We sell farm equipment under our own brand and have it built under contract. Our customers want an electric crop-spraying drone with a 40 litre tank that two people can take to the field in a pick-up.

1. Carry 40 litres of spray, and report in flight how much is left.
2. Spray at least 20 litres a minute in all, with drop size adjustable in flight from 100 to 400 micrometres.
3. Weigh at most 60 kg with its battery and an empty tank.
4. With a full tank, lift 1.4 times its own weight in gusts and stay up for 5 minutes on one battery.
5. Come down under control if one motor fails.
6. Run on a 52.2 V battery, which one person changes without tools.
7. Spread for flight, fit a 3.5 m square pad. Folded by hand, without tools, fit 1.3 x 0.9 x 1.0 m, blades not counted.
8. Never take off with an arm unlocked.
9. Withstand a sideways push of 150 N at the end of an open arm, and a landing at three times its full weight.
10. Sense ground and obstacles ahead and behind, by day and night, and show the pilot the view ahead.
11. Work from 0 to 40 °C in rain, dust and farm chemicals, and bear a daily wash with a hose.
12. Let the farmer change a damaged blade with one hand tool, and a workshop change a motor without taking the arm apart.
13. We expect to sell 30,000 a year. This is a middle-priced product: cost counts, but a failure in the spraying season costs us more.

## Design

**Lifting 100 kg from a 3.5 m pad**

The limits add up to 60 kg of aircraft and 40 kg of liquid, so I design for 100 kg. At 1.4 times that, the rotors must give 1,373 N.

Four large single rotors would fit the pad, but with one motor gone the aircraft falls. Eight rotors in a flat ring also fit. At 0.97 m across they have 5.9 m² of disc, but they need eight arms, each 1.27 m long from the centre, and eight hinges and latches to fold into a pick-up. I choose four arms with two rotors each, one above and one below the arm's end. Rotors of 1,372 mm give the same 5.9 m². The axes stand 1.71 m apart across the front and 1.44 m fore and aft, so the discs just clear each other. The whole measures about 3.09 x 2.83 m.

Ideal hover power is 981 N x 8.2 m/s = 8.0 kW. If rotor, motor and controller together keep 58% of it, the pack gives 14 kW, or 270 A. A 30 Ah pack then lasts 6.7 minutes, or 5.3 with a fifth held back, and longer as the tank empties. Spraying adds up to 34 A, but only for the two minutes or so that the liquid lasts.

Each rotor is driven directly by an outrunner with a 100 x 33 mm stator, so no gearbox sits in the spray. I estimate 9.8 N m at 1,585 rpm in a 100 kg hover, and 13.7 N m at 1,875 rpm for 1.4 times the weight. The motor is rated at 12 N m and gives 19 N m for short spells.

**Blades that fold and come off**

A blade weighs about 0.31 kg. With its mass centre at 0.29 m and 2,100 rpm, it pulls 4.3 kN. A 10 mm shoulder screw holds it between the bell and a clamp plate that ties both blades together, so neither end of the screw is a cantilever. Bending in the shank is about 170 MPa, and bolt steel hardened to 8.8 yields at 640. The nylon eye bears 43 MPa on the screw, so its creep and fatigue have to be worked out. One 5 mm key frees a blade.

The blades are moulded in PA6-GF30. A solid section 10 mm thick would sink, so they are shot over a core.

**Arms that fold past each other**

On each side the front arm folds aft and the rear arm folds forward, and they need the same space. With a level frame they would collide. The side beams therefore climb 12°, which puts the rear hinges 116 mm higher, and the hinge axes lean 8°, so the front arm sinks and the rear one rises as it folds. The folded pods end up about 395 mm apart in height. Their axes lie 960 mm apart along the aircraft, and about 92 mm of tilted shroud at each end makes 1,145 mm.

At 1.4 times the weight a pod lifts 343 N on average, or 269 N m at a 785 mm arm's pivot. The carbon tube, 50 mm outside and 46 mm inside, sees 343 N x 667 mm / 3,480 mm³ = 66 MPa where it leaves its root. The fork's cheeks, 70 mm apart at their middles, take a couple of 3.8 kN.

A plain locking pin would leave play that wears, so a hand lever pulls the arm against its stop through a link and passes over centre. A 150 N push is 118 N m at the pivot. The link acts 55 mm from it and so carries 2.1 kN, which is 106 MPa in its M6 eye bolt. A sprung catch holds the lever shut, and a magnet in the grip faces a switch in the tube, so the flight computer can refuse to start.

**A frame of beams and castings**

A single large casting would need a very large tool, and welding would soften heat-treated aluminium. I use extruded 6061-T6 beams screwed to four cast forks. Two 8 mm dowels, 68 mm apart, locate each fork on its side beam. If they alone took the 269 N m, each would carry 4.0 kN, or 63 MPa on the 1.8 mm web and the 6 mm nut plate behind it, and 82 MPa on the fork's own 6 mm wing. Their holes are reamed through all three pieces together.

Forks, arm roots and links are gravity cast in A356, because they need the T6 treatment, which would blister ordinary pressure die castings. Motor bases, bells, mounts and levers are die cast in A380. Plastic covers and housings are injection moulded. All of these need draft and even walls, and bores that matter are machined afterwards.

The skids are bent 26 x 1.5 mm tube. A landing at three times the weight puts 736 N on each foot. With 102 mm of offset at the front knee, that is 112 MPa.

**Liquid from tank to drop**

The tank is blow moulded and drops between the side beams onto three saddles, each on a load cell, so its contents are weighed. The 40 kg lies about 90 mm ahead of the rotors' middle and moves the balance by 36 mm, which takes about 10% more thrust in front than behind, or 5% above the average.

Pressure nozzles tie drop size to flow. I use four spinning discs, 84 mm across, whose speed sets the drop size. Drops shrink about as speed grows, so a fourfold range takes 3,750 to 15,000 rpm, or 16 to 66 m/s at the rim. A separate boom would need folding too, so each disc hangs under a lower motor from its fixed hollow shaft. The 19 mm bore passes an 8 mm hose and a 6.1 mm cable. Two magnetically coupled pumps, with no shaft seal to leak, feed two arms each. At 5 litres a minute an arm hose of 5 mm bore runs at 4.2 m/s, so much of the pressure goes into the hoses.

**Wires, assembly and service**

The battery slides down two guides onto a socket at the tail. Two pairs of 10 mm² wire run through the side beams to the nose, which holds flight computer, radio and spray control. Arm harnesses run inside the tubes and bend round a roller at the pivot. Radars front and rear, binocular cameras, a tilting pilot camera and two lamps do the sensing.

The frame is built first, then landing gear, finished arms, nose, tail, tank and battery. To change a motor, shroud, blades, clamp and fan come off. Its phase plugs are pulled, and a key reaches its four screws through the bell. A lower motor must also lose its lance.

**Check against the brief**

1. 40 litres: met on paper, with about 41 litres of room. Load cells report the contents; how closely in flight is to be tested. Weight alone would let the tank lift off its saddles, and upside down it would pull with about 430 N when full. On each side beam an extruded aluminium keeper, screwed on once the tank is in, therefore holds a peg that is welded to the tank's flank. Its eye leaves 2.5 mm of play, so that the cells still weigh the tank. Each keeper would take about 260 N, and the welds need a proof load.
2. Flow and drop size: missed for the finest drops at full flow, as the disc motors stand; otherwise to be tested. I expect 12 litres a minute from each pump. At the finest drops and full flow each disc takes 0.083 kg/s x (66 m/s)² = 363 W, before air drag and losses, but its motor is bought for 360 W. The disc motors must be stronger, and will draw more than the 34 A above.
3. Mass: to be weighed. The budget is 52 kg, but my tally of pieces and wires comes nearer 58 kg, which leaves little.
4. Lift: missed, as front forks, arm roots and nose decks stand. Endurance: to be tested. The motors have the torque, but I estimate up to 163 MPa in the front forks and roots, close to the yield of the T6 casting. Both need thicker walls there, which have to be worked out, for fatigue too. Blade flutter is estimated at 2,500 rpm in moist nylon, against 2,100 at full torque. At 1,875 rpm the blades pass at 62.5 Hz, right on the nose decks' estimated 63 Hz. The decks must be stiffened to ring well above the 70 Hz of 2,100 rpm, which has to be worked out with the masses on them and the give of cross beam and screws. At 1.4 times the weight the pack must give about 450 A. Sagged to 48 V it is 331 A in hover and 526 A in gusts, spraying included, which is 10% and 75% more than a 300 A connector bears. Pack, plug and socket are therefore specified for 350 A, and for 550 A during 10 seconds, so gusts may last only seconds. The controllers, too, are unproven at peak torque.
5. Motor failure: to be tested. The partner must give 245 N alone. Half of a pair's output at 2,100 rpm is about 215 N, and it gains a little out of the other's wash, so with a full tank the aircraft may sink. I therefore have the flight computer ease the opposite corner and raise the other two: with a front motor out, 191 N opposite, 300 N at the other front corner and 276 N behind the failed one still carry 981 N level with the 215 N.
6. Battery: met. It runs at 52.2 V, two pinched catches free it, and its 12.1 kg lift out by a handle.
7. Size: met, at 3.09 x 2.83 m spread and about 1,145 x 783 x 888 mm folded. The front arms must fold first, and with only one side folded it tips at about 13°. Wider feet would be in the way of the front lances, which fold to 3 mm from the skids, so one person must steady it while the other folds.
8. Arm lock: all four arms are sensed; the refusal to start is to be tested.
9. Push and landing: to be tested. On a level landing the skid tube holds by calculation, at 112 MPa of about 240. The eye bolt's 106 MPa is far below its yield of 640, but the latch's preload has yet to be added. Sockets, tees and link need proof loads. The front load cell carries 46% of the liquid, or 56 kg in that landing, and is bought for 50 kg: its maker must confirm the overload, or a larger cell goes in.
10. Sensing: fitted, to be tested. In long use the lamps cut back below their 20 W to protect the plastic cover.
11. Weather and washing: to be tested. The windings are open to the air for cooling and rely on their coating and on drains. Running at 0 and 40 °C is unproven too, as are the ASA and polycarbonate parts against farm chemicals.
12. Repair: met, with fresh thread locker on a blade's screw.
13. Volume: the processes suit 30,000 a year. Cost: not costed. Life: not shown; motors, bearings and pumps need endurance runs as long as a spraying season.

The model that follows still lacks three changes asked for in this list: the thicker front forks and roots, the stiffer nose decks, and the stronger disc motors. All hold up its release, and together they must weigh less than the 2 kg left.

design.py (build123d, millimetres) builds the pieces and their assembly, and ends with product, the parts list, where each made piece names the folder of its shop programs. Its other words: bodies: what moves as one, the first standing still; joins: how the copies of a body hold; joints: a tree, each at 0 in the pose drawn; stops: copies that meet at the end of a range; loops: pins that close a linkage; order: each copy with the way it comes from, and how far; show: about six seconds of the product at work; bends: pressed aside as the other moves; limbs: a latch, tab or flap that bends as part of its piece; carries: the load of its use; yearly: how many are made in a year; spec: the ratings, loads, sizes and flows of such a product; drives: what moves each axis; tools: tool points with their payload; balances: it walks, flies, swims or balances; harnesses: wires and cables with their ends, holds and runs, cut to length; tolerances: datums, sizes and fits that matter, by piece. Part 1 of 5:

FILE: design.py
"""Coaxial eight-rotor crop spraying drone with a 40 litre tank.

Sizes are in the aircraft's own frame: +x aft, +y its right side, z up from the feet. HEADING turns that into the product's frame.
"""

import functools
import math
from collections import defaultdict

from build123d import *


ADD, CUT, KEEP = Mode.ADD, Mode.SUBTRACT, Mode.INTERSECT
X, Y, Z = Vector(1, 0, 0), Vector(0, 1, 0), Vector(0, 0, 1)
SIDES = (1, -1)  # right, left

# ---------------------------------------------------------------- skeleton
FRONT_CORNER = (-265, 0, 490)  # between the two front pivots
FRAME_SPAN, BEAM_SLOPE, HINGE_TILT = 557, 12, 8
PIVOT_Y, ARM_SWEEP, ARM_DROOP, ARM_OFFSET, ARM_FOLD = 216, 34.5, 2.5, 12, 119  # folded, the front lances stand 3 off the skids
ARM_LENGTH = {"front": 785, "rear": 755}
POD_CANT = {"front": 5, "rear": 7}
ROTOR_D = 1372

# ---------------------------------------------------------------- motor, heights from the middle of the pod
MOUNT_Z, BASE_D, BASE_PLATE = 52, 108, 3.5
BASE_DRAIN, BASE_DRAIN_R = (10, 4), 27.4  # two slots overhang the mount and drain the cup inside the stator's seat
STATOR_D, STATOR_H, STATOR_BORE, STATOR_Z, SEAT_TOP = 100, 33, 66, 66, 88  # bore and seat
BELL_D, BELL_BORE, BELL_Z, BELL_TOP, SPIGOT_Z = 110, 106, 65, 106, 102
HUB_D, HUB_Z, HUB_TOP = 44, 76, 118
SHAFT_D, SHAFT_BORE, SHAFT_FLANGE, FLANGE_H = 25, 19, 29, 2
SHAFT_SEAT = SHAFT_D + 0.04  # ground, and pressed into the base with retaining compound; its flange is trapped under the base
SHAFT_END = {"upper": 123, "lower": 158}
STUB_THREAD, STUB_PITCH, STUB_Z = 24, 1.5, 141
BEARING_D, BEARING_W, INNER_RING_D = 37, 7, 28.8  # ball bearing 6805
BEARING_SEAT = BEARING_D - 0.02  # N7 with retaining compound, as the outer ring turns and the hub gets hot
CLIP_Z, CLIP_T, CLIP_GROOVE = 119, 1.2, 23.9  # groove for circlip DIN 471 25
SHIM = (INNER_RING_D, SHAFT_D + 0.2, CLIP_Z - HUB_TOP)  # a shim at one end of the bearings, a wave spring at the other
BASE_TOP = HUB_Z - SHIM[2]
FAN_D, FAN_Z, FAN_T, FAN_VANES, SPOKE_TOP = 132, 114, 2, 24, 109
MOTOR_SCREWS = [(x, y) for x in (18, -18) for y in (18, -18)]
FAN_SCREWS = [(0, 30), (0, -30)]
PHASE_R, PHASE_ANGLE = 43, 120  # where the phase wires leave the base
STUD_R, STUD_D, STUD_HEAD, STUD_KEY = 35, 10, (16, 6), 5
STUD_SEAT, STUD_THREAD, STUD_FOOT = HUB_TOP - 4, 6, 10  # the stud's shank stands 4 deep in the bell
STUDS = [(STUD_R, 0), (-STUD_R, 0)]
WASHER_D, WASHER_T, EYE_D, EYE_T, CLAMP_T = 30, 2.5, 32, 10, 5
EYE_CORE_D, EYE_CORE_R, WASHER_PEG = 4.2, 11.6, 2.5  # pegs keep the washers on the blade, so that they are changed with it
BLADE_Z = HUB_TOP + WASHER_T + EYE_T / 2
SPRING_Z, SPRING_GAP = HUB_TOP + 2 * WASHER_T + EYE_T, 0.8  # a disc spring gives the blade its friction
SPRING_D, SPRING_BORE, SPRING_T = 20, 10.2, 0.5  # disc spring DIN 2093 C20, 1.15 high when free
CLAMP_Z = SPRING_Z + SPRING_GAP
# distance from the pivot, leading edge, trailing edge, pitch angle, thickness, rise; so thick that flutter lies above the 2,100 rpm of full torque
BLADE = [(8, 12, -12, 0, 9.4, 0), (22, 15, -15, 0, 9.4, 0), (42, 18, -21, 4, 9.6, -0.4), (78, 25, -40, 14, 10, 0), (130, 34, -66, 18, 9.5, 4),
         (200, 35, -68, 16, 8.8, 8), (320, 30, -56, 12, 7.4, 13), (450, 23, -43, 9.5, 5.4, 19), (560, 17, -33, 8, 3.6, 24),
         (620, 10, -27, 7, 2.4, 27), (ROTOR_D / 2 - STUD_R, -4, -23, 7, 1.6, 29)]
AEROFOIL = [(0, 0), (0.05, 0.62), (0.15, 0.93), (0.32, 1), (0.55, 0.72), (0.8, 0.3), (1, 0)]  # along the chord, share of the thickness
# The solid blade is moulded in two shots, over a core, so that no wall is thick enough to sink
# at each station: where the core begins and ends along the chord, and its thickness
BLADE_CORE = [*[(0.16, 0.66, 3.8)] * 2, (0.12, 0.65, 4), (0.08, 0.65, 4.2), (0.06, 0.63, 4), (0.07, 0.61, 3.6), (0.1, 0.55, 2.8), *[(0.16, 0.48, 1.8)] * 4]
CORE_START, CORE_END, CORE_EDGE, CORE_PIP, GATE_STUB = 16.5, 445, 1.4, 3, 0.1
CORE_PIPS = [(40, 5), (78, 4), (130, 2), (200, 2), (320, 2), (430, 2)]  # they centre the core in the second mould

# ---------------------------------------------------------------- pod, x outward along the arm
TUBE_D, TUBE_WALL, TUBE_SEAT, TUBE_END = 50, 2, 50.2, -10
MOUNT_HALF, SLEEVE_D, SLEEVE_END, HOSE_WAY = 36, 57, -62, 24
TUBE_SCREW_X, TUBE_SCREW_Y = -50, 29.8
SHROUD = [(-64, 0, 57), (-32, 14, 74), (32, 14, 74), (64, 0, 57)]  # height, centre, radius
SHROUD_WALL, SHROUD_SCREW, SHROUD_PEG = 2, (-43, 43), (79, 22)
ESC_X, ESC_L, ESC_W, ESC_SEAT, ESC_FLOOR, ESC_TOP, ESC_FINS = -112, 96, 54, 28.5, 47, 57, 14
ESC_CLAMP_X, ESC_EAR_X, ESC_EAR_Y, ESC_EAR_H, ESC_PAD = (-32, 26), -3, 31, 3, 45
ESC_BOARD = (88, 46, 1.6)
GAP_PAD, GAP_PAD_X = (36, 42, 0.5), 17  # insulates the board from the case, under all six transistors
BEND_PITCH, BEND_MOUTH = 13, 28  # hose U-bend in the end of the mount
HOSE_D, BUNDLE_D, BUNDLE_Z, BUNG_X, BUNG_T = 8, 16, -7, -40, 10  # the bung in the tube's end holds hose and harness

# ---------------------------------------------------------------- lance and atomizer
COLLAR_D, COLLAR_END, NECK_D, SPIGOT_D, SPIGOT_END = 34, 176, 36, 26, 187
GRIP_END, COLLAR_RIBS, COLLAR_BOSS, LOCK_SCREW_Z = 158, 32, 18, 152  # a cross screw keeps the collar from turning on the shaft
LANCE_HALF, LANCE_WALL, BARREL_D, BARREL_H, BARREL_SEAM, VALVE_FLATS = 16, 2, 54, 54, 17, 14
BARREL_SCREWS = [(0, 10), (0, 26)]
LANCE = {
    "front": dict(atomizer=(-87, -287), valve=-226, screws=[(-27, -197), (-24, -224), (-76, -209)],
                  outline=[(16, -197), (-14, -197), (-26, -179), (-60, -179), (-90, -199), (-105, -241), (-66, -249), (-28, -249), (-15, -226), (16, -226)]),
    "rear": dict(atomizer=(-70, -370), valve=-265, screws=[(-21.5, -208), (-20, -255), (-36, -313)],
                 outline=[(16, -197), (-22, -197), (-42, -225), (-80, -296), (-80, -325), (-28, -329), (-15, -265), (16, -265)]),
}
FEED_H, FEED_D, FEED_NIPPLE, FEED_SCREWS = 15, 78, (44, 0, -6.5), [(0, 16), (0, -16)]
LANCE_HOSE_D, LANCE_HOSE_BORE, TAIL_D, VALVE_TAIL = 10, 7, 7.8, -25  # soft hose, stretched over beaded tails and held by spring clips
HOSE_TAIL = [(TAIL_D / 2 - 0.4, 0), (TAIL_D / 2 + 0.2, 2), (TAIL_D / 2, 3), (TAIL_D / 2 + 0.1, 11)]  # radius, distance from the tip
DISC_D, DISC_Z, DISC_VANES, DISC_HUB = 84, -22, 24, 9
DISC_WASHER, DISC_COLLAR, DISC_NIP, DISC_STUD = (10, 5.3, 1), 9.6, 0.1, 6.5  # the washer nips the hub against the shaft's collar, then seats on the shaft

# ---------------------------------------------------------------- arm hinge: x along the arm, the latch toward +y
FORK_GAP, FORK_H, ROOT_H, STOP_X = 31, 39, 29, 45  # heights from the middle
PIVOT_D, PIVOT_HEAD, PIN_D = 10, 18, 6
PIVOT_SPACER = (26, PIVOT_D + 0.2, FORK_GAP - ROOT_H - 0.15)
CABLE_ROLLER = (24, PIVOT_D + 0.2, 45)  # the folded arm's harness bends round it
ROOT_END, TUBE_START, RIVET_X = 118, 52, 104
LINK_PIN, LEVER_PIN, KNEE_PIN = (20, 54), (88, 52), (145, 47.5)  # the knee lies 2.8 past centre
LINK_HALF, LEVER_HALF, ARM_PRELOAD = 8, 13, 0.1  # the arm springs past its stop as the knee goes over
LINK_BOW, LINK_LUG, EYE_BOLT_L = (61.5, 75.5), (17, 30), 40  # the nuts on the eye bolt set the latch's preload
REST_X, LEVER_REST = 162.5, (TUBE_D, 3, 16)  # the band under the lever's heel: bore, wall, width
CATCH_ANGLE, CATCH_T, CATCH_HOOK, CATCH_SWING = 35, 2.4, 1.8, 7  # the band's safety catch: from the ears' side, arm, reach over the lever, degrees to let go
GRIP_UNDER, GRIP_TOP = 46.5, 52.5  # of the lever
SENSOR_X, SENSOR_D, SENSOR_H = 184, 6, 8.5  # the lock sensor stands 2 off a magnet in the grip, which lifts 4.7 more before dead centre
BAND_SLIT, BAND_EAR = 1.5, 4.25  # of every slit collar; the ears' outer faces, from the middle
INLET_X, INLET_ANGLE, INLET_D = 110, 45, 11  # hose inlet through root and tube
WEB_Y, WEB_T, WING_T = 178, 9, 6
GROMMET_X, GROMMET_D = -32, 30
CORNER_SCREWS = [(x, y) for x in (-34, 18) for y in (142, 198)]

# ---------------------------------------------------------------- frame
BEAM_W, BEAM_H, BEAM_WEB, BEAM_FLANGE = 30, 60, 1.8, 4
BEAM_SCREWS = [(s, t) for s in (56, 104) for t in (14, -14)]  # along and across the beam, from the pivot
BEAM_DOWELS, BEAM_DOWEL, WING_END = [(46, 0), (114, 0)], (8, 16), 126  # two dowels carry the arm's moment; their holes are reamed through wing, beam and nut plate in the frame's jig
CROSS_X, CROSS_H, CROSS_WEB, CROSS_FLANGE = (-8, 28), 56, 2, 4.2
CROSS_PORTS = [(x, z) for x in (-2, 22) for z in (22, -22)]
CROSS_SLOTS, SLOT_H = [(CROSS_X[0], 116, 156), (CROSS_X[1], 151.2, 174.8)], 32  # cable ways: wall, from, to
DECK_T, DECK_COLLAR, DECK_SCREWS = 2.5, 1.6, [(10, y) for y in (-105, -45, 45, 105)]
BRACE_X, BRACE_Y, BRACE_HALF, BRACE_PORT, BRACE_WAY = -106, 24, 38, 8, 14  # two braces between the decks
BRACE_PORTS = [(e * BRACE_HALF, 0) for e in SIDES]
BRACE_SCREWS = [(BRACE_X + x, s * BRACE_Y) for s in SIDES for x, _ in BRACE_PORTS]
COWL_X, COWL_HALF, COWL_WALL, COWL_H = (-48, -8), 103, 1.6, {"upper": 18.5, "lower": 36.5}  # over the decks' cable windows
COWL_SCREWS, DECK_END_SCREWS = DECK_SCREWS[1:3], DECK_SCREWS[::3]
HOLDER_X, HOLDER_W, HOLDER_WALL, BRACKET_T = 200, 32, 5.2, 4
HOSE_CLIPS, HOSE_TEE_S, PAYLOAD_S = {"front": -125, "rear": 130}, 56, 57  # along the side beam
HOSE_AXIS, HOSE_SCREW = (-3, -10), 9.5  # outboard of and under the middle of the beam's underside
HOSE_TEE_SCREWS = [(10, HOSE_SCREW), (-10, HOSE_SCREW)]
CELL_S, CELL_PITCH, SILL_Z = 48, 22, {"front": 547.5, "side": 602}  # load cells: place on the side beam, half screw pitch, level of the tank's seats
TANK_STOP_S, TANK_STOP = 104, (16, 4.3, 25)  # keeps the tank from sliding aft
KEEPER_S, KEEPER_EYE, KEEPER_SCREWS = -110, (19, 82), [(11, 14), (-11, 14)]  # keeps the tank from lifting: place on the side beam, eye's bore and height
SADDLE_T, SADDLE = 3, {"front": (100, 10, 41.8), "side": (48, 14, 23.2)}  # under the tank's seats: length, reach inward and outward from the screw

# ---------------------------------------------------------------- landing gear
SKID_D, SKID_WALL, SKID_BEND, SKID_SPLAY, FOOT_Y, FOOT_Z = 26, 1.5, 52, 7, 232, 17
SKID = [(-279, 428), (-341, 128), (-292, 0), (-200, 0), (-86, 83), (212, 83), (320, 0), (412, 0), (447, 88), (288, 536)]  # corners in the hoop's plane
FEET_X, FOOT_W = (-239, 360), 30
SKID_DRAIN_D, SKID_DRAIN_X = 3, (-220.5, 341.5)  # under the hoop's two low runs, beside the feet
SOCKET_DEPTH, SOCKET_FLANGE, SOCKET_BOLT = 50, 6, 36
BAR_D, BAR_WALL, BAR_H = 20, 1.5, {"front": 247, "rear": 216}
TEE_SCREWS = [(23, 22), (18.5, -23), (42, 0)]
REAR_RADAR_Y, REAR_RADAR_DROP, RADAR_LUG = (44, -86), 83, 5

# ---------------------------------------------------------------- tank and pumps
TANK_WALL, TANK_ROUND, TANK_FILLET, THREAD_DRAFT = 3, 14, 4.5, 0.55
FILLER, FILLER_D, FILLER_TOP, FILLER_PITCH, FILLER_WELD, OUTLET_WELD = (4, -92), 100, 794, 3, 766, 8
PUMP_AXIS, UNION_D, UNION_PITCH, TEE_ARM, GASKET_T = (56, 236), 36, 2, 36, 1.6
CAP_GASKET, UNION_GASKET = (FILLER_D + 0.8, FILLER_D - 14, 2), (UNION_D - 0.4, UNION_D - 9, 2)  # squeezed to GASKET_T
NIPPLE_D, NIPPLE_L, NIPPLE_FLANGE = 30, 17, 5
VOLUTE_Z, OUTLET_Z, CAN_Z, PUMP_MOTOR_Z, PUMP_END, PUMP_D, OUTLET_R = 54, 63, 72, 75, 132, 56, 46
LEAD_IN, LEAD_ANGLE = 1.5, 20  # of the body's mouth, for the O-ring
O_RING_SEAT = CAN_Z - LEAD_IN
PUMP_SCREWS = [(x, y) for x in (23, -23) for y in (23, -23)]
PUMP_COVER_SCREWS = [(0, 18), (0, -18)]
TANK_BACK, BOSS_H, METER_Z, METER_PITCH, HUB_AT = 44, 10, 406, 36, (-50, 560)

# ---------------------------------------------------------------- nose, tail and battery
SKIN = 2.2
NOSE_ORIGIN = (-436, 0, 490)
# distance behind the cover's seam, and half of the outline there from the keel up
NOSE = [(0, [(128, -76), (150, -56), (158, 0), (152, 58), (126, 76)]), (40, [(126, -84), (154, -60), (165, 0), (156, 60), (118, 87)]),
        (110, [(118, -80), (160, -56), (177, 0), (163, 60), (112, 88)]), (200, [(118, -70), (188, -50), (206, 0), (194, 58), (150, 76)]),
        (270, [(118, -64), (190, -46), (208, 0), (196, 56), (160, 70)])]
# height on the front cover, and half of its plan there as (across, ahead of the seam)
COVER = [(-77, [(34, -22), (78, -15), (98, -17), (130, -17), (158, -5)]), (-46, [(44, -38), (84, -17), (98, -21), (130, -21), (160, -4)]),
         (17, [(50, -41), (76, -31), (84, -33), (138, -33), (163, -3)]), (63, [(46, -36), (70, -31), (78, -33), (140, -33), (160, -3)]),
         (77, [(44, -19), (70, -15), (78, -17), (138, -17), (158, -3)])]
CHIN_END, COVER_HINGE, KNUCKLE_Y, COVER_BOLT, LAMP_AT = 96, (-12, -84), 112, (161, 44), (108, 46)
LAMP_FACE, LAMP_SCREW = -33, 20
SHELL_SCREWS = [(x, y) for x in (-120, -64) for y in (112, -112)]
RADAR_X, RADAR_Z, RADAR_D, RADAR_H = -352, 603, 110, 141
PEDESTAL_X, PEDESTAL_SCREWS = -92, [(-92 + x, y) for x in (36, -36) for y in (36, -36)]
RADAR_SCREWS = [(0, 24), (0, -24)]
MODULE, MODULE_X, MODULE_Y, MODULE_PITCH = (74, 42, 18), -92, 80, 43
AERIALS, AERIAL_STUD = [(-76, 52), (-76, -52)], 5
EYE_X, EYE_Y, EYE_SCREWS = -170, 67, [(-156, 30), (-156, -30)]
CAMERA_AT, CAMERA_POST, CAMERA_SCREWS = (-130, 0, -138), -104, [(-104, 12), (-104, -12)]
BOARD, BOARD_GAP = (200, 54, 2.4), 6
BOARD_SCREWS = [(y, z) for y in (-78, 0, 78) for z in (22, -22)]
BAR_PIN_D, BAR_HOLE, BAR_PINS = 5.7, 6, [(-s * y, z) for s in SIDES for y in (11, 22) for z in (8, 19)]  # of the battery socket's bars
DATA_HOLE, DATA_PINS = 1.3, [(0, z) for z in (5, 8.5, 12)]  # the pack reports its cells on the flight bus
TERMINAL_Y, TERMINAL_Z, BARRIER_T = 92, {"plus": -5.7, "minus": -20.3}, 2
BOARD_PEGS = [(-49.7, -22.1), (-66.4, -22.1), (95.1, 8.6)]  # of the Micro-Fit headers
TAIL_DEPTH, TAIL_ROOF, TAIL_SCREWS, KEEL_SCREWS = 104, 36, [(112, 20), (-112, 20)], [(110, -44), (-110, -44)]
GNSS_AT, GNSS_RISE, GNSS_LEAD = (-8, 170), 22, (-15, 167)
BATTERY_X, BATTERY_HALF, BATTERY_Z, SOCKET_TOP = (98, 244), 135, (388, 700), 662
GUIDE_X, GUIDE_Z, RAIL_TOP, GUIDE_SCREWS = 168, (440, 604), 598, [(-17, 580), (17, 580)]
RAIL_NOTCH, CATCH_TRAVEL = (548, 561), 5  # the pack's bolts click into the rails
SOCKET_HALF, PLUG_BLADES = 44, [(16, 22), (0, 5), (-16, 22)]  # place and width of the two power blades and the data contacts between them

# ================================================================ frames
sin, cos, tan = (lambda a, f=f: f(math.radians(a)) for f in (math.sin, math.cos, math.tan))


def point(frame, *p):
    return (frame * Pos(*p)).position


def way(frame, v):
    return point(frame, Vector(v)) - frame.position


def facing(p, z, x=None):
    """A place at p with its z axis along z."""
    return Plane(origin=p, z_dir=z, x_dir=x).location


FLIP, HEADING = Rot(180, 0, 0), Rot(0, 0, 90)
BEAM = Pos(FRONT_CORNER) * Rot(0, -BEAM_SLOPE, 0) * Pos(FRAME_SPAN / 2, 0, 0)
FRONT = Pos(FRONT_CORNER) * Rot(0, HINGE_TILT, 0)
REAR = Pos(point(BEAM, FRAME_SPAN / 2, 0, 0)) * Rot(0, 180 + HINGE_TILT, 0)  # the front end, turned over
TAIL = REAR * FLIP
ENDS, UPRIGHT = {"front": FRONT, "rear": REAR}, {"front": FRONT, "rear": TAIL}
KINK = BEAM_SLOPE + HINGE_TILT
NOSE_FRAME = Pos(NOSE_ORIGIN) * Rot(0, -BEAM_SLOPE, 0)
NOSE_IN_FRONT, LEVEL_IN_FRONT = FRONT.inverse() * NOSE_FRAME, FRONT.inverse()


def corner_frame(end, side):
    return ENDS[end] * (Pos() if side > 0 else FLIP) * Pos(0, PIVOT_Y, 0)


def hinge_frame(end, side):
    return corner_frame(end, side) * Rot(0, 0, 90 + ARM_SWEEP)


def tube_in_root(side):
    return Pos(0, ARM_OFFSET, 0) * Rot(0, side * ARM_DROOP, 0)


def tube_frame(end, side):
    return hinge_frame(end, side) * tube_in_root(side)


def pod_frame(end, side):
    tube = tube_frame(end, side)
    out = way(tube, X)
    level = facing(point(tube, ARM_LENGTH[end], 0, 0), Z - out * out.Z, out)
    return level * Rot(POD_CANT[end] * side * (-1 if end == "front" else 1), 0, 0)


def inlet_in_tube(up):
    """The hose inlet's axis: from the middle of the tube, slanting inboard through its top (1) or bottom (-1)."""
    return facing((INLET_X, 0, 0), (-cos(INLET_ANGLE), 0, up * sin(INLET_ANGLE)), Y)


def hoop_frame(side):
    return Pos(0, side * FOOT_Y, FOOT_Z) * Rot(90 + side * SKID_SPLAY, 0, 0)


def leg_frame(end, side):
    """At the top of a leg: z up the leg, y square to the hoop."""
    top, knee = (Vector(*p) for p in (SKID[:2] if end == "front" else SKID[:-3:-1]))
    up = (top - knee).normalized()
    return hoop_frame(side) * facing(top, up, Z.cross(up))


def bar_end(end, side):
    """Where a crossbar's axis meets the leg's."""
    top, knee = (Vector(*p) for p in (SKID[:2] if end == "front" else SKID[:-3:-1]))
    return point(hoop_frame(side), knee + (top - knee) * ((BAR_H[end] - knee.Y) / (top.Y - knee.Y)))


# ================================================================ features
SPACE = {"z": lambda u, v, h: Vector(u, v, h), "y": lambda u, v, h: Vector(u, h, v), "x": lambda u, v, h: Vector(h, u, v)}


def rect(u0, u1, v0, v1):
    return [(u0, v0), (u1, v0), (u1, v1), (u0, v1)]


def centred(w, h, u=0, v=0):
    return rect(u - w / 2, u + w / 2, v - h / 2, v + h / 2)


def both_sides(half):
    """An outline from its right half."""
    return [*half, *((-p[0], *p[1:]) for p in reversed(half) if p[0])]


def hexagon(flats, sides=6):
    r = flats / 2 / cos(180 / sides)
    return [(r * cos(a), r * sin(a)) for a in range(0, 360, 360 // sides)]


def sector(r0, r1, angle):
    return [(r0 * cos(angle), -r0 * sin(angle)), (r1 * cos(angle), -r1 * sin(angle)), (r1 + 1, 0), (r1 * cos(angle), r1 * sin(angle)), (r0 * cos(angle), r0 * sin(angle)), (r0 + 1, 0)]


def around(count, start=0):
    return [Rot(0, 0, start + k * 360 / count) for k in range(count)]


def sketch(points, h=0, r=0, inset=0, axis="z"):
    """A face through points (u, v) or (u, v, radius), square to the axis at height h, its corners rounded by r and its edges moved in by inset."""
    p = [Vector(q[0], q[1]) for q in points]
    hand = math.copysign(1, sum(p[i - 1].cross(p[i]).Z for i in range(len(p))))
    corners = []
    for i, q in enumerate(points):
        a, b = (p[i] - p[i - 1]).normalized(), (p[(i + 1) % len(p)] - p[i]).normalized()
        tip = p[i] + Z.cross(a + b) * (hand * inset / (1 + a.dot(b)))
        bend, radius = hand * math.atan2(a.cross(b).Z, a.dot(b)), q[2] if len(q) > 2 else r
        if radius:
            radius = max(radius - math.copysign(1, bend) * inset, 0.3)
            reach = radius * math.tan(abs(bend) / 2)
            corner = [tip - a * reach, tip + (b - a).normalized() * (radius / math.cos(bend / 2) - radius), tip + b * reach]
        else:
            corner = [tip]
        corners.append([SPACE[axis](c.X, c.Y, h) for c in corner])
    edges = []
    for corner, following in zip(corners, corners[1:] + corners[:1]):
        if len(corner) == 3:
            edges.append(Edge.make_three_point_arc(*corner))
        edges.append(Edge.make_line(corner[-1], following[0]))
    return Face(Wire(edges))


def pattern(solid, at, mode):
    add([place * s for place in (at if isinstance(at, list) else [at]) for s in solid.solids()], mode=mode)


def pad(points, h0, h1, r=0, draft=0, axis="z", inset=0, back=None, at=Pos(), mode=ADD):
    """A sketch extruded from h0 to h1, narrowing by the draft; with back, also the other way from h0."""
    if draft:
        heights = [h0, h1] if back is None else [back, h0, h1]
        solid = loft([sketch(points, h, r, inset + abs(h - h0) * tan(draft), axis) for h in heights], ruled=True, mode=Mode.PRIVATE)
    else:
        solid = extrude(sketch(points, h0, r, inset, axis), abs(h1 - h0), dir=SPACE[axis](0, 0, h1 - h0).normalized(), mode=Mode.PRIVATE)
    pattern(solid, at, mode)


def turn(profile, centres=((0, 0),), axis="z", at=Pos(), mode=ADD):
    """A profile of (radius, height) revolved about the axis through each centre."""
    solid = revolve(sketch(profile, axis="y"), Axis.Z, mode=Mode.PRIVATE)
    places = [facing(SPACE[axis](u, v, 0), SPACE[axis](0, 0, 1), SPACE[axis](1, 0, 0)) for u, v in centres]
    pattern(solid, [a * p for a in (at if isinstance(at, list) else [at]) for p in places], mode)


def boss(d, h0, h1, centres=((0, 0),), draft=0, axis="z", back=None, at=Pos(), mode=ADD):
    """A round boss, d across at h0 and narrowing by the draft."""
    heights = [h0, h1] if back is None else [back, h0, h1]
    turn([(0, heights[0]), *((d / 2 - abs(h - h0) * tan(draft), h) for h in heights), (0, h1)], centres, axis, at, mode)


def ring(d, inner, h0, h1, **where):
    turn(rect(inner / 2, d / 2, h0, h1), **where)


pocket, bore = functools.partial(pad, mode=CUT), functools.partial(boss, mode=CUT)
PITCH = {3: 0.5, 4: 0.7, 5: 0.8, 6: 1, 8: 1.25}
TAP_DRILL = {3: 2.5, 4: 3.3, 5: 4.2, 6: 5, 8: 6.8}
CLEAR = {3: 3.4, 4: 4.5, 5: 5.5, 6: 6.6}


PLUGS = {"JST GH 4": (6.2, 4.2, 3), "JST GH 10": (13.8, 4.2, 3), "JST GH 11": (15, 4.2, 3), "JST PH 2": (5.8, 4.5, 4.5), "JST PH 4": (9.8, 4.5, 4.5), "JST VH 4": (15.8, 8.5, 7),
         "Micro-Fit 2x8": (24.9, 6.9, 6), "M8 4": (8, None, 7), "M12 power 4": (12, None, 9), "SMA": (6.4, None, 4)}  # width, height unless round, depth
SOCKET_RIM = 2
SOCKETS = {  # on the bought units: plug, middle of the mouth, way out, way of the pins
    "atomizer": ("JST VH 4", (7, 5, 38), Z, X), "valve": ("JST PH 2", (11, -6, 38), Z, X), "pump": ("M8 4", (42, 0, 117), X, Y), "meter": ("M8 4", (8, 29, 24), Y, X),
    "Avionics": ("JST GH 11", (39, 8.5, 11), X, Y), "throttles": ("JST GH 10", (39, -9, 11), X, Y),
    "Radio": ("JST GH 4", (39, 0, 11), X, Y), "Spray": ("Micro-Fit 2x8", (39, 0, 11), X, Y),
    "right aerial": ("SMA", (-8, -23, 9), -Y, X), "left aerial": ("SMA", (8, -23, 9), -Y, X), "lamp": ("JST PH 2", (16, 0, -16), -Z, Y),
    "binocular": ("JST GH 4", (EYE_X + 10, -51, 38), X, Y), "gimbal": ("JST GH 4", (CAMERA_POST + 13, -10, -46), X, Y),
    "front radar": ("JST PH 4", (0, 0, -2), -Z, Y), "rear radar": ("M8 4", (0, 0, -16), -Z, X), "hub": ("M12 power 4", (-31, 0, 14.5), -X, Y),
}


def add_socket(name):
    plug, mouth, out, row = SOCKETS[name]
    (w, h, depth), at = PLUGS[plug], facing(mouth, out, row)
    if h:
        pad(centred(w + 2, h + 2), 0, -SOCKET_RIM - 1, at=at)
        pocket(centred(w + 0.2, h + 0.2), 0, -depth, at=at)
    else:
        boss(w + 3, 0, -SOCKET_RIM - 1, at=at)
        bore(w + 0.2, 0, -depth, at=at)
        boss(1.5, -1, -depth, at=at)  # contacts


def drilled(at, along, d, depth):
    return dict(at=Vector(at), along=Vector(along), d=d, depth=depth)


def reamed(at, along, d, depth):
    return dict(drilled(at, along, round(d - 0.25, 1), depth), ream=d, countersink=round(d + 0.8, 1))


def tapped(at, along, m, depth):
    return dict(drilled(at, along, TAP_DRILL[m], depth + 3 * PITCH[m]), tap=m, tap_depth=depth)


def drill(holes):
    """Drilled, reamed and tapped holes with the drill's point."""
    tools = []
    for h in holes:
        core, depth = h["d"] / 2, h["depth"]
        size, reach = h.get("tap", h.get("ream", h["d"])) / 2, h.get("tap_depth", depth - 0.5)
        mouth = [(h["countersink"] / 2, 0), (size, h["countersink"] / 2 - size)] if "countersink" in h else [(size, 0)]
        step = [(size, reach), (core, reach)] if size > core else []
        profile = [(0, 0), *mouth, *step, (core, depth), (0, depth + core / tan(59))]
        tools.append(facing(h["at"], h["along"]) * revolve(sketch(profile, axis="y"), Axis.Z, mode=Mode.PRIVATE).solid())
    add(tools, mode=CUT)


# ================================================================ motor and rotor
# A casting's function gives the raw casting with cast=True: with stock, and without its machined holes.
def make_motor_base(cast=False):
    top = MOUNT_Z + BASE_PLATE
    with BuildPart() as base:
        boss(BASE_D, MOUNT_Z, 63, draft=1.5)
        bore(BASE_D - 4.5, 63, top, draft=3)
        boss(STATOR_BORE + 4, top, STATOR_Z + 0.4, draft=2)  # shoulder under the stator
        boss(STATOR_BORE + 1.4, STATOR_Z, SEAT_TOP, draft=1)
        bore(STATOR_BORE - 4, SEAT_TOP, top, draft=1.8)
        turn([(0, top), (16.5, top), (16, BASE_TOP - 3), (INNER_RING_D / 2, BASE_TOP), (0, BASE_TOP)])
        bore(SHAFT_D - 0.5, MOUNT_Z, HUB_Z, draft=1.5)
        pocket(sector(37, 49, 22), top, MOUNT_Z, r=2.5, draft=5, at=around(6))  # cooling windows
        pocket(centred(*BASE_DRAIN, 0, BASE_DRAIN_R), top, MOUNT_Z, r=1.5, draft=5, at=around(2))
        bore(CLEAR[5] + 0.5, top, MOUNT_Z, MOTOR_SCREWS, draft=4)
        if not cast:
            turn([(STATOR_BORE / 2, STATOR_Z), (40, STATOR_Z), (40, SEAT_TOP), (STATOR_BORE / 2 - 0.5, SEAT_TOP), (STATOR_BORE / 2, SEAT_TOP - 0.5)], mode=CUT)
            bore(SHAFT_D, MOUNT_Z, HUB_Z)
    return base.part


def shaft_profile(which):
    """The hollow shaft's outside, from its free end to its flange."""
    r, end = SHAFT_D / 2, SHAFT_END[which]
    stub = [(STUB_THREAD / 2 - 1, end), (STUB_THREAD / 2, end - 1), (STUB_THREAD / 2, STUB_Z), (r - 0.2, STUB_Z), (r, STUB_Z - 0.2)]
    tip = stub if which == "lower" else [(r - 0.6, end), (r, end - 0.6)]
    return [*tip, (r, HUB_Z - 1), (SHAFT_SEAT / 2, HUB_Z - 2), (SHAFT_SEAT / 2, MOUNT_Z), (SHAFT_FLANGE / 2 - 0.05, MOUNT_Z), (SHAFT_FLANGE / 2 - 0.05, MOUNT_Z - FLANGE_H)]


def shaft_grooves(which):
    """Diameter, from, width: the circlip's groove and the thread's relief."""
    return [(CLIP_GROOVE, CLIP_Z - 0.1, CLIP_T + 0.1)] + [(STUB_THREAD - 2, STUB_Z, 3)] * (which == "lower")


LOCK_SLOT = centred(3, 7, 0, LOCK_SCREW_Z)  # the collar's screw finds it at any height within a turn


def make_motor_shaft(which):
    with BuildPart() as shaft:
        turn([(SHAFT_BORE / 2, SHAFT_END[which]), *shaft_profile(which), (SHAFT_BORE / 2, MOUNT_Z - FLANGE_H)])
        for d, z, width in shaft_grooves(which):
            ring(SHAFT_FLANGE, d, z, z + width, mode=CUT)
        if which == "lower":
            pocket(LOCK_SLOT, SHAFT_BORE / 2 - 1, SHAFT_D, r=1.49, axis="y")
    return shaft.part


def make_stator():
    top = STATOR_Z + STATOR_H
    with BuildPart() as stator:
        ring(STATOR_D, STATOR_BORE + 0.05, STATOR_Z, top)
        pad([(37, -2.6), (48, -3.5), (48, 3.5), (37, 2.6)], STATOR_Z - 4, top + 3.5, at=around(36))  # 36 coils
        pad(centred(8, 22, PHASE_R), MOUNT_Z - 2, STATOR_Z - 2, r=2, at=Rot(0, 0, PHASE_ANGLE))  # guard of the phase wires
    return stator.part


def make_magnet_ring():
    with BuildPart() as rotor:
        ring(BELL_D, BELL_BORE + 0.05, BELL_Z, BELL_TOP)
        ring(BELL_BORE + 1, STATOR_D + 1, STATOR_Z, STATOR_Z + STATOR_H)  # the magnets, 0.5 off the teeth
    return rotor.part


BELL_HOLES = [*(tapped((x, y, HUB_TOP), -Z, STUD_THREAD, 17) for x, y in STUDS), *(tapped((x, y, SPOKE_TOP), -Z, 3, 7) for x, y in FAN_SCREWS)]
KEY_HOLES = [drilled((x, y, SPOKE_TOP), -Z, 5.5, 5) for x, y in MOTOR_SCREWS]  # a key reaches the motor's screws through the bell


def make_bell_cap(cast=False):
    under = BELL_TOP - 2
    with BuildPart() as cap:
        boss(BELL_D, BELL_TOP, SPOKE_TOP, draft=2, back=BELL_TOP - 0.4)
        boss(FAN_D - 4, BELL_TOP, BELL_TOP + 1.6, draft=3)  # inner wall of the fan
        turn([(50, BELL_TOP), (50.4, SPIGOT_Z), (BELL_BORE / 2 + 0.3, SPIGOT_Z), (BELL_BORE / 2 + 0.5, BELL_TOP)])
        boss(HUB_D + 1, BELL_TOP, HUB_TOP, draft=1.2, back=HUB_Z)
        pad(centred(2 * STUD_R + 18, 18), BELL_TOP, HUB_TOP, r=8.5, draft=2, back=under)  # stud bosses
        boss(9, BELL_TOP, under, FAN_SCREWS, draft=4)
        pocket(sector(26, 48, 22), SPOKE_TOP, BELL_TOP - 0.4, r=3, draft=5, at=[Rot(0, 0, a) for a in (50, 130, 230, 310)])
        seat, web = BEARING_D / 2 - 0.3, BEARING_D / 2 - 1.5
        turn([(0, HUB_Z), (seat, HUB_Z), (seat - 0.4, HUB_Z + BEARING_W - 0.4), (web, HUB_Z + BEARING_W - 0.4), (web - 0.8, BELL_TOP),
              (web - 0.4, HUB_TOP - BEARING_W + 0.4), (seat - 0.4, HUB_TOP - BEARING_W + 0.4), (seat, HUB_TOP), (0, HUB_TOP)], mode=CUT)
        bore(STUD_D - 1, HUB_TOP, STUD_SEAT + 0.4, STUDS, draft=4)
        bore(TAP_DRILL[STUD_THREAD] - 0.5, STUD_SEAT + 0.4, under, STUDS, draft=2)
        pocket(rect(22.5, 28.5, -5, 5), HUB_TOP, BELL_TOP + 1, r=2, draft=3, at=around(2))
        if not cast:
            turn([(BELL_BORE / 2, BELL_TOP), (60, BELL_TOP), (60, SPIGOT_Z), (BELL_BORE / 2 - 0.5, SPIGOT_Z), (BELL_BORE / 2, SPIGOT_Z + 0.5)], mode=CUT)
            for mouth, floor in ((HUB_Z, HUB_Z + BEARING_W), (HUB_TOP, HUB_TOP - BEARING_W)):
                bore(BEARING_SEAT, mouth, floor)
                bore(BEARING_D + 1, mouth, (mouth + floor) / 2, draft=45)
            bore(STUD_D, HUB_TOP, STUD_SEAT, STUDS)
            drill(BELL_HOLES + KEY_HOLES)
    return cap.part


def make_fan_disc():
    rim = FAN_D / 2
    with BuildPart() as fan:
        boss(FAN_D, FAN_Z, FAN_Z + FAN_T, draft=2)
        pad(rect(47, rim - 0.5, -0.75, 0.75), FAN_Z, BELL_TOP + 1.8, draft=1, at=around(FAN_VANES, 7.5))
        bore(BELL_D + 1.4, BELL_TOP, SPOKE_TOP + 0.3, draft=3)  # the vanes step round the bell
        boss(8, FAN_Z, SPOKE_TOP, FAN_SCREWS, draft=1)
        bore(CLEAR[3] + 0.2, SPOKE_TOP, FAN_Z + FAN_T, FAN_SCREWS, draft=0.8)
        bore(HUB_D + 1.4, FAN_Z + FAN_T, FAN_Z, draft=2)
        pocket(centred(2 * STUD_R + 18.4, 18.4), FAN_Z + FAN_T, FAN_Z, r=8.7, draft=2)
    return fan.part


STUD_TOP, STUD_SOCKET = CLAMP_Z + CLAMP_T + STUD_HEAD[1], 4


def stud_profile():
    """The headed blank, from its foot up."""
    core, r, under = STUD_THREAD / 2 - 0.325 * PITCH[STUD_THREAD], STUD_D / 2 - 0.02, CLAMP_Z + CLAMP_T
    return [(0, STUD_SEAT - STUD_FOOT), (core, STUD_SEAT - STUD_FOOT), (core, STUD_SEAT), (r - 0.3, STUD_SEAT), (r, STUD_SEAT + 0.3), (r, under),
            (STUD_HEAD[0] / 2, under), (STUD_HEAD[0] / 2, STUD_TOP - 0.8), (STUD_HEAD[0] / 2 - 0.8, STUD_TOP), (0, STUD_TOP)]


def make_blade_stud():
    """A shoulder screw in double shear: its shank fits bell and clamp, so the thread takes none of the blade's pull. Drawn out, it frees its blade sideways."""
    with BuildPart() as stud:
        turn(stud_profile())
        boss(STUD_THREAD, STUD_SEAT - STUD_FOOT, STUD_SEAT - PITCH[STUD_THREAD])
        pocket(hexagon(STUD_KEY), STUD_TOP, STUD_TOP - STUD_SOCKET)
    return stud.part


def make_washer(d, inner, t):
    with BuildPart() as washer:
        ring(d, inner, 0, t)
    return washer.part


def make_blade_spring():
    """Pressed into its gap with its rim to the clamp, so that it slips on the blade's washer."""
    with BuildPart() as spring:
        turn([(SPRING_BORE / 2, 0), (SPRING_D / 2, SPRING_GAP - SPRING_T), (SPRING_D / 2, SPRING_GAP), (SPRING_BORE / 2, SPRING_T)])
    return spring.part


def make_blade_washer():
    """Four tapered pegs wedge in the cores of the blade's eye and carry the friction torque."""
    with BuildPart() as washer:
        ring(WASHER_D, STUD_D + 0.2, 0, WASHER_T)
        boss(EYE_CORE_D + 0.08, 0, -WASHER_PEG, [(EYE_CORE_R, 0)], draft=2, at=around(4))
    return washer.part


CLAMP_HOLES = [reamed((x, y, CLAMP_Z + CLAMP_T), -Z, STUD_D, CLAMP_T + 2) for x, y in STUDS]


def make_blade_clamp(cast=False):
    """Ties the two studs together, so that the blades pull against each other."""
    with BuildPart() as clamp:
        pad(both_sides([(14, -27, 14), (STUD_R + 14, -11, 10), (STUD_R + 14, 11, 10), (14, 27, 14)]), CLAMP_Z, CLAMP_Z + CLAMP_T, draft=2.5)
        pad(rect(-10, 10, 18.6, 24.5), CLAMP_Z, HUB_TOP, r=1.5, draft=2.5, at=around(2))  # legs that stand on the hub
        bore(31, CLAMP_Z + CLAMP_T, CLAMP_Z, draft=4)
        bore(STUD_D - 1, CLAMP_Z + CLAMP_T, CLAMP_Z, STUDS, draft=4)
        if not cast:
            drill(CLAMP_HOLES)
    return clamp.part


def blade_line(station, hand, skin, core=None):
    """Points of one section of the blade or its core, from leading to trailing edge: its back (skin 1), camber line (0) or face (-1)."""
    x, lead, trail, angle, thick, rise = station
    start, end, thick = core or (0, 1, thick)
    points, edge = [], CORE_EDGE if core else 0.9
    for share, full in AEROFOIL:
        f = start + share * (end - start)
        y = lead + f * (trail - lead)
        camber = 0.16 * (lead - trail) * f * (1 - f) * min(angle / 7, 1)
        points.append(Vector(x, hand * y, rise + y * tan(angle) + camber + skin * (edge + (thick - edge) * full) / 2))
    return points


def chord_curve(points):
    return Edge.make_spline(points, parameters=[0, 0.07, 0.17, 0.33, 0.55, 0.8, 1])


def blade_body(hand, core=False, start=CORE_START):
    sections = []
    for station, inner in zip(BLADE, BLADE_CORE):
        back, face = (blade_line(station, hand, skin, inner if core else None) for skin in SIDES)
        sections.append(Wire([chord_curve(back), Edge.make_line(back[-1], face[-1]), chord_curve(face), Edge.make_line(face[0], back[0])]))
    with BuildPart() as body:
        loft([Face(outline) for outline in sections])
        if core:
            pad(rect(start, CORE_END, -80, 80), -30, 50, mode=KEEP)
    return body.part


def make_blade_core(hand, start=CORE_START):
    with BuildPart() as core:
        boss(CORE_PIP, -20, 40, CORE_PIPS)
        add(blade_body(hand), mode=KEEP)
        add(blade_body(hand, True, start))
    return core.part


def make_blade(hand, whole=False):
    """hand 1 turns anticlockwise, seen from above; whole: with the room of its core filled."""
    with BuildPart() as blade:
        add(blade_body(hand))
        boss(EYE_D, 0, EYE_T / 2, draft=2, back=-EYE_T / 2, at=Rot(0, 0, 180))
        pad(centred(2, 4, 1 - EYE_D / 2), 0, 3, draft=0.6)  # flat for the gate
        bore(STUD_D + 0.2, -EYE_T / 2, EYE_T / 2)
        for s in SIDES:  # the eye is cored out under the washers
            bore(EYE_CORE_D, s * EYE_T / 2, s * 1.5, [(EYE_CORE_R, 0)], draft=2, at=around(12))
        if not whole:
            bore(CORE_PIP, -20, 40, CORE_PIPS)
            add(blade_body(hand, True, CORE_START - GATE_STUB), mode=CUT)
    return blade.part


# ================================================================ pod
MOUNT_OUTLINE = both_sides([(27, -MOUNT_Z - 1), (27, -46), (20.5, -22.7), (31, -12.5), (31, 12.5), (20.5, 22.7), (27, 46), (27, MOUNT_Z + 1)])
MOUNT_ROOM = both_sides([(11, -26), (26, -11), (26, 11), (11, 26)])
MOUNT_CELL = both_sides([(12, 29.5), (17.2, 24.3), (22.4, 45.5)])
MOUNT_WINDOWS = [[(3, -17), (27, -17), (27, 17), (3, 17)],
                 *([(x + u, s * z) for u, z in both_sides([(low, 34), (high, 43)])] for s in SIDES for x, low, high in ((0, 3, 9), (20, 8, 3), (-20, 8, 3)))]
MOUNT_HOLES = [*(tapped((x, y, s * MOUNT_Z), Z * -s, 5, 10) for x, y in MOTOR_SCREWS for s in SIDES),
               *(tapped((TUBE_SCREW_X, s * TUBE_SCREW_Y, 0), Y * -s, 5, 10) for s in SIDES),
               drilled((0, 0, MOUNT_Z - FLANGE_H), -Z, TAP_DRILL[5], 6)]  # drains the upper motor's hollow shaft


def mount_windows(side):
    """What a side core takes out of the mount: lattice windows, and the seat of the tube screw."""
    with BuildPart() as windows:
        for window in MOUNT_WINDOWS:
            pad(window, side * 40, side * 14, r=2, draft=2, axis="y", inset=-0.6)
        boss(13, side * 40, side * TUBE_SCREW_Y, [(TUBE_SCREW_X, 0)], draft=5, axis="y")
    return windows.part

def make_motor_mount(cast=False):
    with BuildPart() as mount:
        pad(MOUNT_OUTLINE, 0, MOUNT_HALF, r=2, draft=1, axis="x", back=-MOUNT_HALF)
        pocket(MOUNT_ROOM, 0, MOUNT_HALF, r=4, draft=-1.5, axis="x", back=-MOUNT_HALF)
        pocket(MOUNT_CELL, 0, MOUNT_HALF, r=1.5, draft=-1.2, axis="x", back=-MOUNT_HALF, at=[Pos(), FLIP])
        boss(SLEEVE_D + 2.5, 0, SLEEVE_END, draft=1.2, axis="x")
        pad(centred(2 * TUBE_SCREW_Y + 3.4, 15), 0, TUBE_SCREW_X - 8, r=2, draft=1.2, axis="x")
        pocket(MOUNT_ROOM, 0, TUBE_END + 3, r=4, draft=3, axis="x")
        bore(TUBE_D - 2 * TUBE_WALL, TUBE_END + 3, TUBE_END - 1, draft=-3, axis="x")
        bore(TUBE_SEAT - 0.5, SLEEVE_END, TUBE_END - 0.4, draft=1, axis="x")
        for side in SIDES:
            add(mount_windows(side), mode=CUT)
        if not cast:
            for s in SIDES:
                pocket(centred(90, 70), s * MOUNT_Z, s * (MOUNT_Z + 5))
                bore(SHAFT_FLANGE, s * MOUNT_Z, s * (MOUNT_Z - FLANGE_H - 0.3))  # pilot for the shaft's flange
            bore(HOSE_WAY, -MOUNT_Z, -15)
            bore(TUBE_SEAT, SLEEVE_END, TUBE_END, axis="x")
            drill(MOUNT_HOLES)
    return mount.part


BUNG_D = TUBE_D - 2 * TUBE_WALL + 0.8
BUNG_HOLES = [(HOSE_D, (0, BEND_PITCH)), (BUNDLE_D, (0, BUNDLE_Z))]


def make_tube_bung():
    with BuildPart() as bung:
        boss(BUNG_D, 0, BUNG_T)
        for d, centre in BUNG_HOLES:
            bore(d, 0, BUNG_T, [centre])
    return bung.part


def make_mount_plug():
    """Rubber: pushed into the mount's outer end, it carries the hose U-bend."""
    fit = -0.3 - MOUNT_HALF * tan(1.5)
    with BuildPart() as plug:
        pad(MOUNT_ROOM, 0, 2.5, r=4, draft=3, inset=-3)
        pad(MOUNT_ROOM, 0, -6, r=4, draft=1.5, inset=fit)
        pocket(MOUNT_ROOM, -6, 0, r=4, draft=1.5, inset=fit + 2)
        boss(16, 2.5, 8, [(0, BEND_PITCH), (0, -BEND_PITCH)], draft=1.5)
        bore(11.5, 0, 8, [(0, BEND_PITCH), (0, -BEND_PITCH)])
    return plug.part


def make_hose_bend():
    start = MOUNT_HALF + 12
    with BuildPart() as bend:
        with BuildSketch(Plane.YZ.offset(start)):
            with Locations((0, BEND_PITCH)):
                Circle(7)
                Circle(3, mode=CUT)
        revolve(axis=Axis((start, 0, 0), Y), revolution_arc=180)
        turn([(3, BEND_MOUTH), (5, BEND_MOUTH), (6, BEND_MOUTH + 2), (6, start - 4), (8, start - 4), (8, start), (3, start)], [(0, BEND_PITCH), (0, -BEND_PITCH)], axis="x")
    return bend.part


def shroud_body(inset):
    """The pod's skin: a twelve-sided barrel that bulges outboard, with cheeks over the controllers' ends."""
    facets = lambda x, r: [(x + r / cos(15) * cos(a), r / cos(15) * sin(a)) for a in range(0, 360, 30)]
    with BuildPart() as body:
        loft([sketch(facets(x, r - 0.5), z, 40, inset * 1.15) for z, x, r in SHROUD], ruled=True)
        pad(both_sides([(52, -32), (64, -22), (64, 22), (52, 32), (0, 33.5, 0)]) + [(0, -33.5, 0)], -72 - inset, 0, r=6, axis="x", inset=inset)
    return body.part


SHROUD_TRIM = rect(-71, 120, -63.9, 63.9)
SHROUD_WELLS = [((SHROUD_SCREW[0], SHROUD_SCREW[1]), 2.5), ((SHROUD_SCREW[0], -SHROUD_SCREW[1]), 11)]  # centre, floor


def make_shroud_half():
    """Two like halves close round the mount: each has one screw well, one pilot, one peg and one socket."""
    (well, _), (pilot, floor) = SHROUD_WELLS
    peg, socket = SHROUD_PEG, (SHROUD_PEG[0], -SHROUD_PEG[1])
    with BuildPart() as ribs:  # under the motor bases, and lips round their rims
        for s in SIDES:
            for d, low, high in ((100, MOUNT_Z - 2.1, MOUNT_Z - 0.6), (BASE_D - 0.4, 62, 65)):
                pad([(-1, s * low), (75, s * (low - 0.75)), (75, s * (high + 0.75)), (-1, s * high)], -70, 80, axis="x")
                bore(d, s * (low - 1), s * (high + 1))
    with BuildPart() as room:
        add(shroud_body(SHROUD_WALL))
        bore(10, 0, 70, [well], draft=-1, axis="y")
        turn([(0, 0), (3.2, 0), (3.4, floor - 3), (5.2, floor - 1), (6.2, 70), (0, 70)], [pilot], axis="y", mode=CUT)
        add(ribs.part, mode=CUT)
        for x, z in (peg, socket):
            pocket([(x - 3, z - 3), (x + 14, z - 1), (x + 14, z + 1), (x - 3, z + 3)], 0, 45, draft=-0.6, axis="y")
    with BuildPart() as shroud:
        add(shroud_body(0))
        add(room.part, mode=CUT)
        pad(SHROUD_TRIM, 0, 90, draft=0.7, axis="y", mode=KEEP)
        for centre, floor in SHROUD_WELLS:
            bore(6.6, floor, 70, [centre], draft=-1, axis="y")
        bore(3.2, 0, 3, [well], axis="y")
        bore(2.3, 0, 12, [pilot], axis="y")
        boss(3, 0, -4, [peg], draft=1, axis="y")
        bore(3.1, 0, 9, [socket], draft=1, axis="y")
    return shroud.part


ESC_EARS = [(ESC_EAR_X, s * ESC_EAR_Y) for s in SIDES]
ESC_WELLS, ESC_PILOTS = ([(x, s * ESC_EAR_Y) for x in ESC_CLAMP_X] for s in (-1, 1))
ESC_NOTCHES = [rect(ESC_L / 2 - 6, ESC_L / 2 + 4, -22.5, 22.5), rect(-ESC_L / 2 - 4, -ESC_L / 2 + 6, -14, 14)]  # leads, light


def make_controller_case():
    """z runs outward from the tube's axis."""
    roof = ESC_FLOOR + 2
    with BuildPart() as case:
        pad(centred(ESC_L, ESC_W), ESC_SEAT, roof, r=4, draft=1.2)
        pad(centred(2.2, ESC_W - 3, -ESC_L / 2 + 5), roof, ESC_TOP, r=0.6, draft=2.5, at=[Pos(5.4 * k, 0) for k in range(ESC_FINS)])
        pad(centred(11, 2 * ESC_EAR_Y + 9, ESC_EAR_X), ESC_SEAT, ESC_SEAT + ESC_EAR_H, r=2, draft=0.8)
        pocket(centred(ESC_L - 3.6, ESC_W - 3.6), ESC_SEAT, ESC_FLOOR, r=2.5, draft=2.3)
        pad(centred(*GAP_PAD[:2], GAP_PAD_X), ESC_FLOOR, ESC_PAD, r=2, draft=8, inset=0.5)  # heat pad under the transistors
        for notch in ESC_NOTCHES:
            pocket(notch, ESC_SEAT, ESC_PAD, draft=2.5)
        bore(CLEAR[3], ESC_SEAT, ESC_SEAT + ESC_EAR_H, ESC_EARS, draft=-5)
    return case.part


def make_controller_saddle():
    """The controller's lid; two of them clamp the arm tube."""
    under = ESC_SEAT - 2
    with BuildPart() as saddle:
        pad(centred(ESC_L, ESC_W), ESC_SEAT, under, r=4, draft=2)
        for x in ESC_CLAMP_X:
            pad(centred(2.6, 2 * ESC_EAR_Y, x), ESC_SEAT, 0.5, draft=0.6)
        boss(10.4, ESC_SEAT, 0.5, ESC_WELLS, draft=0.7)
        boss(7, ESC_SEAT, 0.5, ESC_PILOTS, draft=0.7)
        pad(centred(7, 2 * ESC_EAR_Y, ESC_EAR_X), ESC_SEAT, under, draft=2)
        boss(7.4, ESC_SEAT, ESC_SEAT - 8, ESC_EARS, draft=1)
        bore(TUBE_D, -ESC_L, ESC_L, axis="x")
        bore(7, ESC_SEAT, 3, ESC_WELLS, draft=0.7)
        bore(3.2, 0, 3, ESC_WELLS)
        bore(3.6, ESC_SEAT, 11, ESC_PILOTS, draft=0.7)
        bore(2.3, 0, 11, ESC_PILOTS)
        bore(2.3, ESC_SEAT - 8, ESC_SEAT, ESC_EARS)
    return saddle.part


def make_arm_light():
    """Clear cap on the controller's inboard end."""
    with BuildPart() as lens:
        pad(centred(ESC_W - 2, 28), 0, 12, r=5, draft=5)
        fillet(lens.faces().sort_by(Axis.Z)[-1].edges(), 2.5)
        pocket(centred(ESC_W - 2, 28), 0, 10, r=5, draft=5, inset=2)
    return lens.part


def make_board(size, *holes):
    """holes: (diameter, centres)"""
    with BuildPart() as board:
        pad(centred(*size[:2]), 0, size[2])
        for d, centres in holes:
            bore(d, 0, size[2], centres)
    return board.part


# ================================================================ lance and atomizer
COLLAR_HOLES = [dict(drilled((0, 0, STUB_Z), Z, STUB_THREAD - STUB_PITCH, 22), tap=STUB_THREAD, pitch=STUB_PITCH, tap_depth=19.5), tapped((0, COLLAR_BOSS, LOCK_SCREW_Z), -Y, 3, 8)]


def make_lance_collar(moulded=False):
    with BuildPart() as collar:
        boss(COLLAR_D - 3, GRIP_END, STUB_Z, draft=0.6)
        boss(COLLAR_D - 4, GRIP_END, COLLAR_END)
        pad(centred(2.8, 1.6, COLLAR_D / 2 - 1.4), GRIP_END, STUB_Z + 1, draft=0.6, at=around(COLLAR_RIBS, 180 / COLLAR_RIBS))  # grip ribs
        pad(rect(-2.7, 2.7, 12, COLLAR_BOSS + 0.05), GRIP_END, LOCK_SCREW_Z - 4, draft=0.6)  # boss of the locking screw
        pad(hexagon(SPIGOT_D, 12), COLLAR_END, SPIGOT_END + 1)  # twelve flats clock the lance
        turn([(0, SPIGOT_END), (SPIGOT_D / 2, SPIGOT_END), (15, SPIGOT_END + 0.2), (15, SPIGOT_END + 3), (0, SPIGOT_END + 3)])
        bore(SHAFT_BORE + 3, STUB_Z, SPIGOT_END + 3, draft=0.6)
        if not moulded:
            drill(COLLAR_HOLES)
    return collar.part


def lance_body(end, inset):
    x, z = LANCE[end]["atomizer"]
    neck, barrel, top = NECK_D / 2 - inset, BARREL_D / 2 - inset, -COLLAR_END - 0.3 - inset
    with BuildPart() as body:
        sizes = [(-LANCE_HALF + inset, 3.4 + inset * 0.5), (-LANCE_HALF + 3 + inset * 0.5, 0.4 + inset), (0, inset)]
        loft([sketch(LANCE[end]["outline"], y, 5, i, "y") for y, i in sizes + [(-y, i) for y, i in sizes[1::-1]]], ruled=True)
        turn([(0, top), (neck, top - 0.6), (neck, -205), (neck - 7, -212 + inset), (0, -213 + inset)])
        turn([(0, z + BARREL_H - inset), (barrel - 4, z + BARREL_H - 1 - inset), (barrel, z + BARREL_H - 5 - inset / 2), (barrel, z + 1 - inset), (0, z - inset)], [(x, 0)])
    return body.part


def lance_ports(end):
    """Openings on the seam: for the collar's spigot and the valve's neck."""
    with BuildPart() as ports:
        pad(hexagon(SPIGOT_D, 12), -COLLAR_END + 2, -SPIGOT_END - 1)
        pad(hexagon(VALVE_FLATS), LANCE[end]["valve"] - 3, LANCE[end]["valve"] + 6)
    return ports.part


def make_lance_shell(end, side):
    """The half toward +y (side 1) takes the screw heads, the other their threads."""
    screws = LANCE[end]["screws"]
    with BuildPart() as room:
        add(lance_body(end, LANCE_WALL))
        turn([(5, -SPIGOT_END + 2), (20, -SPIGOT_END + 2.4), (20, -SPIGOT_END), (5, -SPIGOT_END + 0.4)], mode=CUT)  # rib over the collar's flange
        bore(10 if side > 0 else 6.4, 0, side * LANCE_HALF, screws, draft=-1, axis="y")
    with BuildPart() as shell:
        add(lance_body(end, 0))
        add(room.part, mode=CUT)
        add(lance_ports(end), mode=CUT)
        pad(rect(-200, 100, -500, 0), 0, side * 50, axis="y", mode=KEEP)
        x, z = LANCE[end]["atomizer"]
        turn([(BARREL_D / 2 - 0.4, z + BARREL_SEAM), (BARREL_D / 2 + 0.4, z + BARREL_SEAM - 0.8), (BARREL_D / 2 + 0.4, z + BARREL_SEAM + 0.8)], [(x, 0)], mode=CUT)
        bore(7, side * (BARREL_D / 2 - 0.4), side * 30, BARREL_SCREWS, axis="y", at=Pos(x, 0, z))
        bore(CLEAR[3], side * 20, side * 30, BARREL_SCREWS, axis="y", at=Pos(x, 0, z))
        if side > 0:
            bore(6.4, 2.5, LANCE_HALF, screws, draft=-1, axis="y")
            bore(3.2, 0, 3, screws, axis="y")
        else:
            bore(2.3, 0, LANCE_WALL - LANCE_HALF, screws, axis="y")
    return shell.part


def make_valve():
    """z = 0 is the lance's underside."""
    with BuildPart() as valve:
        turn([(0, 24), (4, 24), (4, 16), (10, 16), (10, 2.7), (6, 2.7), (6, -0.2), (11, -0.2), (11, -12), (7, -14), *((r, VALVE_TAIL + s) for r, s in HOSE_TAIL[::-1]), (0, VALVE_TAIL)])
        pad(hexagon(VALVE_FLATS), -1, 3)
        boss(13, 0, 18, [(0, -7)], axis="x")
        bore(5, VALVE_TAIL, 24)
    return valve.part


def make_atomizer_motor():
    with BuildPart() as motor:
        boss(BARREL_D - 2 * LANCE_WALL, 0, 30)
        boss(40, 30, 36)
        bore(8.1, 0, 6)
        bore(24.4, 5.8, 28.2)
        bore(3, 0, 7, FEED_SCREWS)
        bore(3, 17, 27, BARREL_SCREWS, axis="y", at=around(2))
        add_socket("atomizer")
        add_socket("valve")
    return motor.part
